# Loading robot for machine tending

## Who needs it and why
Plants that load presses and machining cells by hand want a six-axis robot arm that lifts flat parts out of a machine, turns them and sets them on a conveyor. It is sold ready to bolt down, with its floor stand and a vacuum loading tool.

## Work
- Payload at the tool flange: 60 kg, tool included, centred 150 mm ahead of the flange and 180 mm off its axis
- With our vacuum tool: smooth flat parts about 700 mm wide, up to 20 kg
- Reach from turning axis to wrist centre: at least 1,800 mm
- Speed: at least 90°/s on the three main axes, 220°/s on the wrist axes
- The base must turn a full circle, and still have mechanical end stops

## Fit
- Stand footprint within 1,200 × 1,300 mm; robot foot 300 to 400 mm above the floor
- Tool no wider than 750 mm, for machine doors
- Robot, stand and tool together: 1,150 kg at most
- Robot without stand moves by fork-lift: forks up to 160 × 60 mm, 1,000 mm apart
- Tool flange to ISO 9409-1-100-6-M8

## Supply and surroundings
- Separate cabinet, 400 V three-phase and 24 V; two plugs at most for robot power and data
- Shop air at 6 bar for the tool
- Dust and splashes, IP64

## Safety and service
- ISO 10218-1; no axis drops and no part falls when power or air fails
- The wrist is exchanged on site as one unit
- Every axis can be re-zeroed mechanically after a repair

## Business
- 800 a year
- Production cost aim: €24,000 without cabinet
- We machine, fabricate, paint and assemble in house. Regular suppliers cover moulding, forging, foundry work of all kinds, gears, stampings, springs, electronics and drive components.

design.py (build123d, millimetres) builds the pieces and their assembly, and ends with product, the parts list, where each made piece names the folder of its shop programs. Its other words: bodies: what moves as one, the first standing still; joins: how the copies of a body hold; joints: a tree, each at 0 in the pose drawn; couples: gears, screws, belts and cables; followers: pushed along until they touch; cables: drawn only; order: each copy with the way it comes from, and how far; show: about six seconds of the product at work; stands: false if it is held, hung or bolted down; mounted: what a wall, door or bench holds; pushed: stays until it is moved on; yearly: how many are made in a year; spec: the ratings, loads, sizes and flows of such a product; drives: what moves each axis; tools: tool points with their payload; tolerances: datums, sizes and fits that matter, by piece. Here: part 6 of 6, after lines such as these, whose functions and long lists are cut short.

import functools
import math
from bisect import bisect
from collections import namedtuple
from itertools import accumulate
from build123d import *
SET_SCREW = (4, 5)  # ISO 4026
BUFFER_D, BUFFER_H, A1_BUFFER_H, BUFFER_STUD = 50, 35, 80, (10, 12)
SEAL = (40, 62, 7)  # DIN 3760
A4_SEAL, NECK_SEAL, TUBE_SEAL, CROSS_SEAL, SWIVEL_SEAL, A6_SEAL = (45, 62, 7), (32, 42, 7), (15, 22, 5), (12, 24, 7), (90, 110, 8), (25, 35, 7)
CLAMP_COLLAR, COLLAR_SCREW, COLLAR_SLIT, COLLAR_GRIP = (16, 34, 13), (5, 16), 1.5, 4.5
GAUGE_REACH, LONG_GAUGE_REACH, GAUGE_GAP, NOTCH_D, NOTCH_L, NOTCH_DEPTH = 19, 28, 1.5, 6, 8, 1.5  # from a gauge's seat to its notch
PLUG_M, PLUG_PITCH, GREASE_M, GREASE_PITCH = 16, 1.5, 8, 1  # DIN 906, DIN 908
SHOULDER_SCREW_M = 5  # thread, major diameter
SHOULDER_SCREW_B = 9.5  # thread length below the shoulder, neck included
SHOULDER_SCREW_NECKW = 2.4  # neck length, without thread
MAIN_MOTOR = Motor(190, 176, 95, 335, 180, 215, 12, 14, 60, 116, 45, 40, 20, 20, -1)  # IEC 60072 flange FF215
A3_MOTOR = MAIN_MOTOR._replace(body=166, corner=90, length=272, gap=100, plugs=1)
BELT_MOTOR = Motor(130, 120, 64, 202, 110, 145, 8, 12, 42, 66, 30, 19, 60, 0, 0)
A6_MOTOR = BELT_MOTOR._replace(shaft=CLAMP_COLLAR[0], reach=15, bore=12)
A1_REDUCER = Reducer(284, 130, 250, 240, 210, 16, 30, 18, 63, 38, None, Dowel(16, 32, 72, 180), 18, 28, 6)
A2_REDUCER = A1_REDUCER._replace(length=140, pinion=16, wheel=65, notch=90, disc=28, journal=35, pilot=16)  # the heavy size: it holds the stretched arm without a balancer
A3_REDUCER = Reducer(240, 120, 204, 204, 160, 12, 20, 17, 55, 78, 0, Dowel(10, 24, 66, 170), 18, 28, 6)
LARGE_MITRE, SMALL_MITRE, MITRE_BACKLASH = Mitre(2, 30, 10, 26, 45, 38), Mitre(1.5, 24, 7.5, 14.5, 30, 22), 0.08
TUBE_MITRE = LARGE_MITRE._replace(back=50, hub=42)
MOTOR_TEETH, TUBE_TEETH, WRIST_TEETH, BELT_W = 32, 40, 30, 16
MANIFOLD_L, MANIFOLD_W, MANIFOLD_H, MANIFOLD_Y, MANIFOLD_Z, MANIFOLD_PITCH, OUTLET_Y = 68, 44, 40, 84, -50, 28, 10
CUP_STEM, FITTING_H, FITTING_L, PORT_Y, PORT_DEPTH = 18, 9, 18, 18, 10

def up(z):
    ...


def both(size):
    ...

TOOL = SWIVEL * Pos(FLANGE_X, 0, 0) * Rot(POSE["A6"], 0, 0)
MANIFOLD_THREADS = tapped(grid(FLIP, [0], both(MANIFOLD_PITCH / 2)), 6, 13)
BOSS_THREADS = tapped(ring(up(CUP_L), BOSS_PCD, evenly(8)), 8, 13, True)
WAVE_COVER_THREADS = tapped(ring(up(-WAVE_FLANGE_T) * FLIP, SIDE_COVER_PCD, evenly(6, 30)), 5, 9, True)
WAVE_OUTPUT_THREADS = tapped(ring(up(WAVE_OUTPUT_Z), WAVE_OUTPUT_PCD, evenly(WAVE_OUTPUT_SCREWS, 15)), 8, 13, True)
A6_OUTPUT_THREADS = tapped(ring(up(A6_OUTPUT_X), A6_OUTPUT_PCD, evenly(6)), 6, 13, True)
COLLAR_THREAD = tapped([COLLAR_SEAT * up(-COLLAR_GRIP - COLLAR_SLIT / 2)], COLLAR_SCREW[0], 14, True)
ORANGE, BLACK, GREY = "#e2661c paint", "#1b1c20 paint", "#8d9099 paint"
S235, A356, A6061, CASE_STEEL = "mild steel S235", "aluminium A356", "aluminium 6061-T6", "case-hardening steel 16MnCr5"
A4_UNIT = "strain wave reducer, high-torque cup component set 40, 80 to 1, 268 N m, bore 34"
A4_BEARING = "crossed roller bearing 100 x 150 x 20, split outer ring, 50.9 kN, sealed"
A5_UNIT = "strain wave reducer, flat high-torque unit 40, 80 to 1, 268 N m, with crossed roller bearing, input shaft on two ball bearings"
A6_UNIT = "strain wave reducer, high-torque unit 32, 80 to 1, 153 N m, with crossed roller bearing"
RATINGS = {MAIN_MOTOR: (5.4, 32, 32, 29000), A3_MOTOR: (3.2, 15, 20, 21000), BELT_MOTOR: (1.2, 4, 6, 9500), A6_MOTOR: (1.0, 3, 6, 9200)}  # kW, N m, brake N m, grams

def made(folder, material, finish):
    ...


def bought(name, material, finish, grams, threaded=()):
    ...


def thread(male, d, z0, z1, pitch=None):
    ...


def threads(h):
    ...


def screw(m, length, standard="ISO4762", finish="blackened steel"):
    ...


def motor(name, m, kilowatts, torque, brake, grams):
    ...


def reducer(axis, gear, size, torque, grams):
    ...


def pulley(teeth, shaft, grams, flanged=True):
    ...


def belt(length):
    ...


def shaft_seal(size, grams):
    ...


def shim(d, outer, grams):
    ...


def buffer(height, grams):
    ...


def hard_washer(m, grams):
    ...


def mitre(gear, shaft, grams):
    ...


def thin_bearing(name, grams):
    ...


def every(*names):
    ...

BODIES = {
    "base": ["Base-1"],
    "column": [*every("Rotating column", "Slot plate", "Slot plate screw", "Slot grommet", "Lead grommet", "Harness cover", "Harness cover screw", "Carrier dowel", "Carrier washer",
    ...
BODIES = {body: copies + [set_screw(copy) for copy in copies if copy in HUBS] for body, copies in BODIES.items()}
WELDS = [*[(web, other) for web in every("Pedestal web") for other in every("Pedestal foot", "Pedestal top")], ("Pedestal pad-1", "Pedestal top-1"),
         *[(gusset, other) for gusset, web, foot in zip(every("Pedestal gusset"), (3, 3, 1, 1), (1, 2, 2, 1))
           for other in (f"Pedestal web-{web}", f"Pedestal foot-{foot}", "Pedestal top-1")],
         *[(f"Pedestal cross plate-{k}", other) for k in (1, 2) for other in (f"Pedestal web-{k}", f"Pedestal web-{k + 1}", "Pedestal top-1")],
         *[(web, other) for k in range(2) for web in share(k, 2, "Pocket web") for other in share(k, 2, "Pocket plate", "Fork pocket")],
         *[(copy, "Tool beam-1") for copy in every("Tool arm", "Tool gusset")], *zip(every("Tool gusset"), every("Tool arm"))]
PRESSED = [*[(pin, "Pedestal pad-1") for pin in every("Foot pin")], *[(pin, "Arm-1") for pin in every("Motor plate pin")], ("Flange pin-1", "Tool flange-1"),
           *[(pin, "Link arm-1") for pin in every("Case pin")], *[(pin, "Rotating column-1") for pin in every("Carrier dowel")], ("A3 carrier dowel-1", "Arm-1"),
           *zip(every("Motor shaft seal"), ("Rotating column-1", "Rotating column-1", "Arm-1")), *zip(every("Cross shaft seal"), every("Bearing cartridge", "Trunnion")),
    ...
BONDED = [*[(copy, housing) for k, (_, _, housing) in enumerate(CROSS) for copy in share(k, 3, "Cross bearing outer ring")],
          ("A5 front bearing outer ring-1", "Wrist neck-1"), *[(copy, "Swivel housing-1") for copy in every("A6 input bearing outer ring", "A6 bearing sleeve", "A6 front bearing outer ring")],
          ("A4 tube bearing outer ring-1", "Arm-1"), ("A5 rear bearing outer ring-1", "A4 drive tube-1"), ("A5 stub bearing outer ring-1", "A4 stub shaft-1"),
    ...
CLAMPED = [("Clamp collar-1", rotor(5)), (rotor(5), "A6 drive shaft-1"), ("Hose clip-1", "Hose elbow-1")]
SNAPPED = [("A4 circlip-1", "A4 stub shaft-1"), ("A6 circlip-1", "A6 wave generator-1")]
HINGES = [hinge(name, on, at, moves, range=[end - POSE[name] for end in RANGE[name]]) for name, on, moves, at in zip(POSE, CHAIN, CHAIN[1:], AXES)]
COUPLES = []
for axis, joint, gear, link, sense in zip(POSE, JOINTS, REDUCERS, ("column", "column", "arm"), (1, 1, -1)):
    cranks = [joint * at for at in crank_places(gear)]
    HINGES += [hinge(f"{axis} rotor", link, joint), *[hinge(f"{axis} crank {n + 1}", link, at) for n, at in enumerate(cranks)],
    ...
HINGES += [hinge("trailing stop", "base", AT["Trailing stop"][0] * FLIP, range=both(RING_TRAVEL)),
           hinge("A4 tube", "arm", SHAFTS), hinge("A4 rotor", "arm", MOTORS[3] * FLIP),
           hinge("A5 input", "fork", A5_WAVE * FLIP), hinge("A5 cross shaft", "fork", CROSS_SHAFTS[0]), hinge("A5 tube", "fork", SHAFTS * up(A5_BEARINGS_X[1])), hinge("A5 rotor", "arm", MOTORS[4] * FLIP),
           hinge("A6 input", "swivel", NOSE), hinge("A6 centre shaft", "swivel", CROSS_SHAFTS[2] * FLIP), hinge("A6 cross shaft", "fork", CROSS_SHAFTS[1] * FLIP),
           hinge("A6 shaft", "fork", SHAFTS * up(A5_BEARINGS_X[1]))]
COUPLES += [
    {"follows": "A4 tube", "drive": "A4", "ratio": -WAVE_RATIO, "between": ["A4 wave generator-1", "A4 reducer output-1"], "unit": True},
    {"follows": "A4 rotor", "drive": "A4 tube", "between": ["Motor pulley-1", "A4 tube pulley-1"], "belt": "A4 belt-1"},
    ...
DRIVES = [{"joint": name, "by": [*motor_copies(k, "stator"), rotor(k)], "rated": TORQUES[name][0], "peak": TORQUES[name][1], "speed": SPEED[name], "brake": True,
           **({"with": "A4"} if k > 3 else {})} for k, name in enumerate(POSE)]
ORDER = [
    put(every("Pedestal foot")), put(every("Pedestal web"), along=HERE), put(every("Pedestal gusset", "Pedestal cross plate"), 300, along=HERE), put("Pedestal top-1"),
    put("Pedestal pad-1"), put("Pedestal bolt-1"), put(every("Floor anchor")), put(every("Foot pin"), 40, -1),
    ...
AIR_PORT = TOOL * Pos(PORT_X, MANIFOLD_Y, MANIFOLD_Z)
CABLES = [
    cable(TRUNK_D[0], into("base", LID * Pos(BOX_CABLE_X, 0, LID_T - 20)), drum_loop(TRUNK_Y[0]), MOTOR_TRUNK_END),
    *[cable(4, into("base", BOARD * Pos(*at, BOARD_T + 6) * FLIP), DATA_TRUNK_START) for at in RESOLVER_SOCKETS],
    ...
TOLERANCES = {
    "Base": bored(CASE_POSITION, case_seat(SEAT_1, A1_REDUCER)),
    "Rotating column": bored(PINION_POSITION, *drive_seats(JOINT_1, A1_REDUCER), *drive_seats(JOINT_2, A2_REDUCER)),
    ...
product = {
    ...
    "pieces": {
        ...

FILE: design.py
        "Junction box lid": made("junction_box_lid", "aluminium 5052-H32", "grey paint"),
        "Lid screw": screw(5, 16),
        "Motor connector": bought("heavy-duty panel connector, size 16B, 600 V, 40 A power and 10 A brake contacts", "aluminium", "grey paint", 320),
        "Data connector": bought("circular panel connector M23, 17 pins, 60 V, 7 A", "brass", "nickel", 60),
        "Connector screw": screw(4, 10),
        **reducer("A1", A1_REDUCER, 320, 3136, 44000),
        **reducer("A2", A2_REDUCER, 500, 4900, 57000),
        **reducer("A3", A3_REDUCER, 160, 1568, 26000),
        "Carrier O-ring": {"bought": "ORING 231x3"},
        "Case O-ring": {"bought": "ORING 219x3"},
        "A3 carrier O-ring": {"bought": "ORING 195x3"},
        "A3 case O-ring": {"bought": "ORING 173x3"},
        "Case screw": screw(12, 45),
        "Case washer": {"bought": "ISO7089 M12"},
        "Case pin": {"bought": "ISO2338 10x24"},
        "Carrier washer": hard_washer(16, 24),
        "A3 carrier washer": hard_washer(12, 12.5),
        "Carrier dowel": {"bought": "ISO2338 16x32"},
        "A3 carrier dowel": {"bought": "ISO2338 10x24"},
        "Carrier screw": screw(16, 40),
        "A3 carrier screw": screw(12, 80),
        "Oil plug": bought("magnetic oil plug M16 x 1.5 with sealing ring", "steel", "zinc steel", 22, [thread(True, PLUG_M, 0, -12, PLUG_PITCH)]),
        "Filler plug": bought("taper screw plug M16 x 1.5, coated with sealant", "steel", "zinc steel", 9, [thread(True, PLUG_M, 0, -8, PLUG_PITCH)]),
        "Oil reservoir": bought("oil expansion reservoir 125 ml with vented lid, stud M16 x 1.5 and sealing ring", "PA12", "clear", 45, [thread(True, PLUG_M, 0, -12, PLUG_PITCH)]),
        "Motor shaft seal": shaft_seal(SEAL, 26),
        "A1 pinion": made("a1_pinion", CASE_STEEL, "ground steel"),
        "A2 pinion": made("a2_pinion", CASE_STEEL, "ground steel"),
        "A3 pinion": made("a3_pinion", CASE_STEEL, "ground steel"),
        "Pinion key": bought("parallel key DIN6885 A 6 x 6 x 28, steel C45", "steel", "steel", 7.5),
        "Pinion screw": screw(6, 80),
        "A3 pinion screw": screw(6, 120),
        **motor("Main motor", MAIN_MOTOR, *RATINGS[MAIN_MOTOR]),
        **motor("A3 motor", A3_MOTOR, *RATINGS[A3_MOTOR]),
        **motor("Wrist motor", BELT_MOTOR, *RATINGS[BELT_MOTOR]),
        **motor("A6 motor", A6_MOTOR, *RATINGS[A6_MOTOR]),
        "Main motor screw": screw(12, 35),
        "Wrist motor screw": screw(8, 35),
        "A6 motor screw": screw(8, 25),
        "Nut bar": made("nut_bar", "structural steel S355", "zinc steel"),
        "Keeper screw": bought("shoulder screw 6 x 10, M5, ISO 7379, 12.9", "steel", "blackened steel", 6, [thread(True, SHOULDER_SCREW_M, -SHOULDER_SCREW_NECKW, -SHOULDER_SCREW_B)]),
        "Power plug": bought("keyed power plug M23, 6 pins, 630 V, 30 A", "brass", "nickel", 110, [thread(False, 23, 0, 9, 1)]),
        "Resolver plug": bought("keyed signal plug M23, 12 pins, 60 V", "brass", "nickel", 90, [thread(False, 23, 0, 9, 1)]),
        "Rotating column": made("column", A356, ORANGE),
        "Slot plate": made("slot_plate", S235, BLACK),
        "Slot plate screw": screw(6, 12, "ISO7380"),
        "Slot grommet": bought("split cable entry grommet 66 for cables of 32 and 22, with strain relief, EPDM", "rubber", "black rubber", 48),
        "Lead grommet": bought("split cable entry grommet 34 for cables of 12 and 7, EPDM", "rubber", "black rubber", 22),
        "Conduit clamp": bought("pipe clamp, light series, group 5, for 34", "PP", "black plastic", 45),
        "Clamp screw": screw(6, 70),
        "Harness cover": made("harness_cover", "steel DC01", BLACK),
        "Harness cover screw": screw(6, 12, "ISO7380", "zinc steel"),
        "Pocket plate": made("pocket_plate", S235, BLACK),
        "Pocket web": made("pocket_web", S235, BLACK),
        "Fork pocket": made("fork_pocket", S235, BLACK),
        "Pocket bolt": screw(16, 40, "ISO4017", "zinc steel"),
        "Stop buffer": buffer(BUFFER_H, 125),
        "A1 buffer": buffer(A1_BUFFER_H, 230),
        "Hold-down screw": screw(8, 16),
        "Stop pin": made("stop_pin", "alloy steel 42CrMo4", "blackened steel"),
        "Stop pin screw": screw(12, 90),
        "Gauge cartridge": bought(f"zeroing gauge cartridge M8 with sprung pin and cap, reach {GAUGE_REACH}", "steel", "zinc steel", 20, [thread(True, 8, 0, -6)]),
        "Long gauge cartridge": bought(f"flanged zeroing gauge cartridge with sprung pin and cap, reach {LONG_GAUGE_REACH}", "steel", "zinc steel", 35),
        "Gauge screw": screw(4, 12),
        "Zero notch": bought("reference pin 6 f7 x 8 with vee notch for a zeroing gauge, hardened", "steel", "ground steel", 1.7),
        "Link arm": made("link_arm", A356, ORANGE),
        "Lower hub cover": made("lower_hub_cover", "steel DC01", ORANGE),
        "Upper hub cover": made("upper_hub_cover", "steel DC01", ORANGE),
        "Hub cover screw": screw(6, 12, "ISO7380"),
        "Hub grommet": bought("sealing grommet 44 for 2 mm, ribbed to grip conduit 34, EPDM", "rubber", "black rubber", 11),
        "Arm": made("arm", A356, ORANGE),
        "Motor plate": made("motor_plate", A6061, ORANGE),
        "Motor plate pin": {"bought": "ISO2338 6x20"},
        "Motor plate screw": screw(6, 20),
        "Belt access cap": bought("rubber sealing plug 50", "rubber", "black rubber", 14),
        "A5 access cap": bought("rubber sealing plug 32", "rubber", "black rubber", 7),
        "Hose gland": bought("straight conduit grommet, size 36, EPDM", "rubber", "black rubber", 30),
        "Hose elbow": bought("elbow conduit grommet, size 36, EPDM", "rubber", "black rubber", 80),
        "Hose clip": bought("worm drive hose clip 32 to 50, band 9, DIN 3017", "stainless steel", "stainless steel", 16),
        "Hose bracket": made("hose_bracket", S235, BLACK),
        "Hose bracket screw": screw(6, 16),
        "Hose grommet": bought("rubber grommet 44 x 36 for 4 mm", "rubber", "black rubber", 11),
        "A4 drive tube": made("a4_drive_tube", "steel C45", "blackened steel"),
        "A5 drive tube": made("a5_drive_tube", "steel C45", "blackened steel"),
        "A6 drive shaft": made("a6_drive_shaft", "steel C45", "blackened steel"),
        "Clamp collar": bought("slit clamp collar {} x {} x {}".format(*CLAMP_COLLAR), "steel", "blackened steel", 62, threads(COLLAR_THREAD)),
        "Collar screw": screw(*COLLAR_SCREW),
        "A4 stub shaft": made("a4_stub_shaft", "steel C45", "ground steel"),
        "A5 stub shaft": made("a5_stub_shaft", "steel C45", "blackened steel"),
        "A6 stub shaft": made("a6_stub_shaft", CASE_STEEL, "ground steel"),
        "Tube key": bought("parallel key DIN6885-3 A 5 x 3 x 12, steel C45", "steel", "steel", 1.3),
        "Shaft key": bought("parallel key DIN6885 A 4 x 4 x 12, steel C45", "steel", "steel", 1.4),
        "Set screw": screw(*SET_SCREW, "ISO4026"),
        "A4 tube pulley": pulley(TUBE_TEETH, 45, 90),
        "A5 tube pulley": pulley(TUBE_TEETH, 25, 130),
        "Motor pulley": pulley(MOTOR_TEETH, 19, 80, False),
        "A4 belt": belt(540),
        "A5 belt": belt(480),
        "A4 tube bearing inner ring": thin_bearing("61909", 70),
        "A4 tube bearing outer ring": thin_bearing("61909", 70),
        "A4 tube shim": shim(45, 55, 6),
        "Bearing retainer": made("bearing_retainer", "steel DC01", "zinc steel"),
        "Retainer screw": screw(5, 12, "ISO7380"),
        "A5 rear bearing inner ring": {"bought": "BEARING 6805"},
        "A5 rear bearing outer ring": {"bought": "BEARING 6805"},
        "A5 front bearing inner ring": thin_bearing("61906", 24),
        "A5 front bearing outer ring": thin_bearing("61906", 24),
        "Needle bearing": bought("drawn cup needle bearing HK1216, 12 x 18 x 16, sealed and greased", "bearing steel", "steel", 12),
        "A6 shaft bearing inner ring": {"bought": "BEARING 6901"},
        "A6 shaft bearing outer ring": {"bought": "BEARING 6901"},
        "A6 shaft seal": shaft_seal(TUBE_SEAL, 2),
        "Wrist housing": made("wrist_housing", A6061, ORANGE),
        "Wrist housing screw": screw(6, 65),
        "A4 reducer housing": bought(A4_UNIT, "alloy steel", "grey steel", 720),
        "A4 reducer output": bought(A4_UNIT, "alloy steel", "bright steel", 450, threads(BOSS_THREADS)),
        "A4 wave generator": bought(A4_UNIT, "alloy steel", "bright steel", 900),
        "A4 input cover": made("a4_input_cover", A6061, "aluminium"),
        "Grease plug": bought("taper screw plug M8 x 1, coated with sealant", "steel", "zinc steel", 2.5, [thread(True, GREASE_M, 0, -8, GREASE_PITCH)]),
        "A4 input seal": shaft_seal(A4_SEAL, 20),
        "A4 input bearing inner ring": thin_bearing("61909", 70),
        "A4 input bearing outer ring": thin_bearing("61909", 70),
        "A4 circlip": bought("external circlip 45 x 1.75, DIN 471", "spring steel", "blackened steel", 7.5),
        "A5 stub bearing inner ring": thin_bearing("6805", 11),  # its seals shut the A4 grease room between the two tubes
        "A5 stub bearing outer ring": thin_bearing("6805", 11),
        "Spline screw": screw(6, 45),
        "A4 hub": made("a4_hub", "steel C45", "blackened steel"),
        "A4 hub screw": screw(8, 20),
        "A4 main bearing inner ring": bought(A4_BEARING, "bearing steel", "ground steel", 430),
        "A4 main bearing outer ring": bought(A4_BEARING, "bearing steel", "ground steel", 1020),
        "A4 bearing cover": made("a4_bearing_cover", A6061, ORANGE),
        "Bearing cover screw": screw(5, 30),
        "Wrist neck": made("wrist_neck", A6061, ORANGE),
        "Neck screw": screw(8, 40),
        "Neck washer": hard_washer(8, 1.5),
        "Neck O-ring": {"bought": "ORING 101x2"},
        "Neck seal": shaft_seal(NECK_SEAL, 8),
        "Wrist fork": made("wrist_fork", A356, ORANGE),
        "Throat cap": made("throat_cap", S235, BLACK),
        "Throat gasket": made("throat_gasket", "rubber NBR", "black rubber"),
        "Throat spacer": {"bought": "ISO7089 M6"},
        "Throat screw": screw(6, 20, "ISO7380"),
        "Wrist buffer": bought("stop buffer 20 x 11 with stud M6, polyurethane", "polyurethane", "black plastic", 8, [thread(True, 6, 0, -9)]),
        "A5 tube gear": mitre(TUBE_MITRE, 30, 200),
        "A5 cross gear": mitre(LARGE_MITRE, 12, 240),
        "A6 mitre gear": mitre(SMALL_MITRE, 12, 55),
        "Tube gear shim": shim(30, 38, 3),
        "Gear shim": shim(12, 18, 1),
        "Bearing cartridge": made("bearing_cartridge", A6061, "aluminium"),
        "Cartridge screw": screw(5, 16),
        "Cartridge O-ring": {"bought": "ORING 63x2"},
        "Cross shaft seal": shaft_seal(CROSS_SEAL, 4),
        "A5 cross shaft": made("a5_cross_shaft", "alloy steel 42CrMo4", "ground steel"),
        "A6 cross shaft": made("a6_cross_shaft", "alloy steel 42CrMo4", "ground steel"),
        "Cross bearing inner ring": {"bought": "BEARING 6201"},
        "Cross bearing outer ring": {"bought": "BEARING 6201"},
        "Wrist pulley": pulley(WRIST_TEETH, 12, 85),
        "Plain wrist pulley": pulley(WRIST_TEETH, 12, 75, False),
        "Wrist belt": belt(690),
        "Tension roller": bought("belt tension roller 28 x 18, sealed bearing on an eccentric hub", "steel", "steel", 75),
        "Roller screw": screw(6, 25),
        "A5 reducer housing": bought(A5_UNIT, "alloy steel", "grey steel", 2100, threads(WAVE_COVER_THREADS)),
        "A5 reducer output": bought(A5_UNIT, "bearing steel", "bright steel", 1200, threads(WAVE_OUTPUT_THREADS)),
        "A5 wave generator": bought(A5_UNIT, "alloy steel", "bright steel", 900),
        "A5 input bearing inner ring": bought(A5_UNIT, "bearing steel", "ground steel", 10),
        "A5 input bearing outer ring": bought(A5_UNIT, "bearing steel", "ground steel", 20),
        "Trunnion": made("trunnion", "steel C45", "blackened steel"),
        "Reducer flange screw": screw(5, 16),
        "Swivel housing": made("swivel_housing", A356, ORANGE),
        "Swivel screw": screw(8, 20),
        "Swivel washer": hard_washer(8, 1.5),
        "Swivel seal": shaft_seal(SWIVEL_SEAL, 40),
        "Gauge holder": made("gauge_holder", A6061, BLACK),
        "Holder screw": screw(5, 30),
        "Swivel bearing inner ring": thin_bearing("61818", 140),
        "Swivel bearing outer ring": thin_bearing("61818", 140),
        "Swivel clamp ring": made("swivel_clamp_ring", "structural steel S355", "blackened steel"),
        "Clamp ring screw": screw(4, 12, "ISO7380"),
        "A6 input bearing inner ring": {"bought": "BEARING 6004"},
        "A6 input bearing outer ring": {"bought": "BEARING 6004"},
        "A6 front bearing inner ring": thin_bearing("61905", 21),
        "A6 front bearing outer ring": thin_bearing("61905", 21),
        "A6 circlip": bought("external circlip 20 x 1.2, DIN 471", "spring steel", "blackened steel", 1.3),
        "A6 bearing sleeve": made("a6_bearing_sleeve", A6061, "aluminium"),
        "A6 input seal": shaft_seal(A6_SEAL, 6),
        "A6 reducer housing": bought(A6_UNIT, "alloy steel", "blackened steel", 1600),
        "A6 reducer output": bought(A6_UNIT, "bearing steel", "bright steel", 900, threads(A6_OUTPUT_THREADS)),
        "A6 wave generator": bought(A6_UNIT, "alloy steel", "bright steel", 700),
        "A6 reducer screw": screw(5, 45),
        "Side cover": made("side_cover", A356, ORANGE),
        "Side cover screw": screw(5, 30),
        "Pulley lid": made("pulley_lid", "aluminium 5052-H32", ORANGE),
        "Pulley lid screw": screw(4, 8, "ISO7380"),
        "Wrist cap": made("wrist_cap", "stainless steel 304", "stainless steel"),
        "Cap screw": screw(5, 40, "ISO7380", "stainless steel"),
        "Tool flange": made("tool_flange", "alloy steel 42CrMo4", "blackened steel"),
        "Flange screw": screw(6, 20),
        "Flange pin": {"bought": "ISO2338 8x16"},
        "Tool adapter": made("tool_adapter", A6061, "aluminium"),
        "Tool beam": made("tool_beam", A6061, GREY),
        "Tool screw": screw(8, 100),
        "Tool arm": made("tool_arm", A6061, GREY),
        "Tool gusset": made("tool_gusset", A6061, GREY),
        "Cable duct": bought("slotted cable duct 40 x 25", "PVC", "grey plastic", 70),
        "End duct": bought("slotted cable duct 40 x 25, cut to 100", "PVC", "grey plastic", 30),
        "Duct screw": screw(6, 12, "ISO7380"),
        "Air manifold": bought("air manifold with hose gland 34 and two push-in outlets 10, 10 bar", "aluminium", BLACK, 240, threads(MANIFOLD_THREADS)),
        "Manifold screw": screw(6, 25),
        "Signal box": bought("passive M12 distributor, one trunk and two ports, 24 V, 4 A, IP67", "PBT", "grey plastic", 60),
        "Signal box screw": screw(5, 30),
        "Vacuum ejector": bought("vacuum ejector block, 6 bar, 24 V, with non-return valve, reservoir, blow-off valve, vacuum sensor and push-in ports", "aluminium", "aluminium", 520),
        "Cup bar": made("cup_bar", A6061, "aluminium"),
        "Bar screw": screw(8, 65),
        "Vacuum cup": bought("flat vacuum cup 80 with stem M12 and port M6", "steel", "black rubber", 70, [thread(True, 12, 0, CUP_STEM), thread(False, 6, CUP_STEM, CUP_STEM - 7)]),
        "Cup fitting": bought("push-in swivel elbow M6 for tube 6, with sealing ring", "brass", "nickel", 8, [thread(True, 6, 0, -5)]),
    },
    "bodies": BODIES,
    "joins": [[*pair, "weld"] for pair in WELDS] + [[*pair, "press"] for pair in PRESSED] + [[*pair, "glue"] for pair in BONDED]
             + [[*pair, "clamp"] for pair in CLAMPED] + [[*pair, "snap"] for pair in SNAPPED],
    "joints": HINGES,
    "couples": COUPLES,
    "followers": [{"joint": "trailing stop", "between": ["Trailing stop-1", "Stop pin-1"], "pushed": True}],
    "drives": DRIVES,
    "tools": [{"on": "Tool flange-1", "at": TOOL.position, "payload_kg": 60}],  # rated 150 ahead of the flange and 180 off its axis; this long tool leaves 25 kg for the work
    "cables": CABLES,
    "order": ORDER,
    "tolerances": TOLERANCES,
    "show": [{"move": {"A2": 52, "A3": -38, "A5": -14}, "seconds": 1.2}, {"move": {"A2": 25, "A3": -45, "A5": 20}, "seconds": 0.8},
             {"move": {"A1": -190, "A2": 45, "A3": -70, "A4": 90, "A5": 60, "A6": -90}, "seconds": 2},
             {"move": {"A2": 88, "A3": -62, "A4": 0, "A5": -26, "A6": 0}, "seconds": 1.2}, {"move": {"A1": 0, "A2": 0, "A3": 0, "A5": 0}, "seconds": 2}],
    "stands": False,
    "mounted": every("Floor anchor", "Pedestal foot"),
    "spec": {"grams": 665000 + 350000 + 11000,  # the robot, and estimates for pedestal and tool
             "volts": 400, "ip": 64, "mates": [["Tool flange-1", "PCD 100"]],
             "flows": [{"of": "air", "bar": 6, "bore": 7, "in": (AIR_PORT * up(-2)).position, "out": (AIR_PORT * Pos(0, y, 2 - MANIFOLD_H / 2)).position} for y in both(OUTLET_Y)]},
}
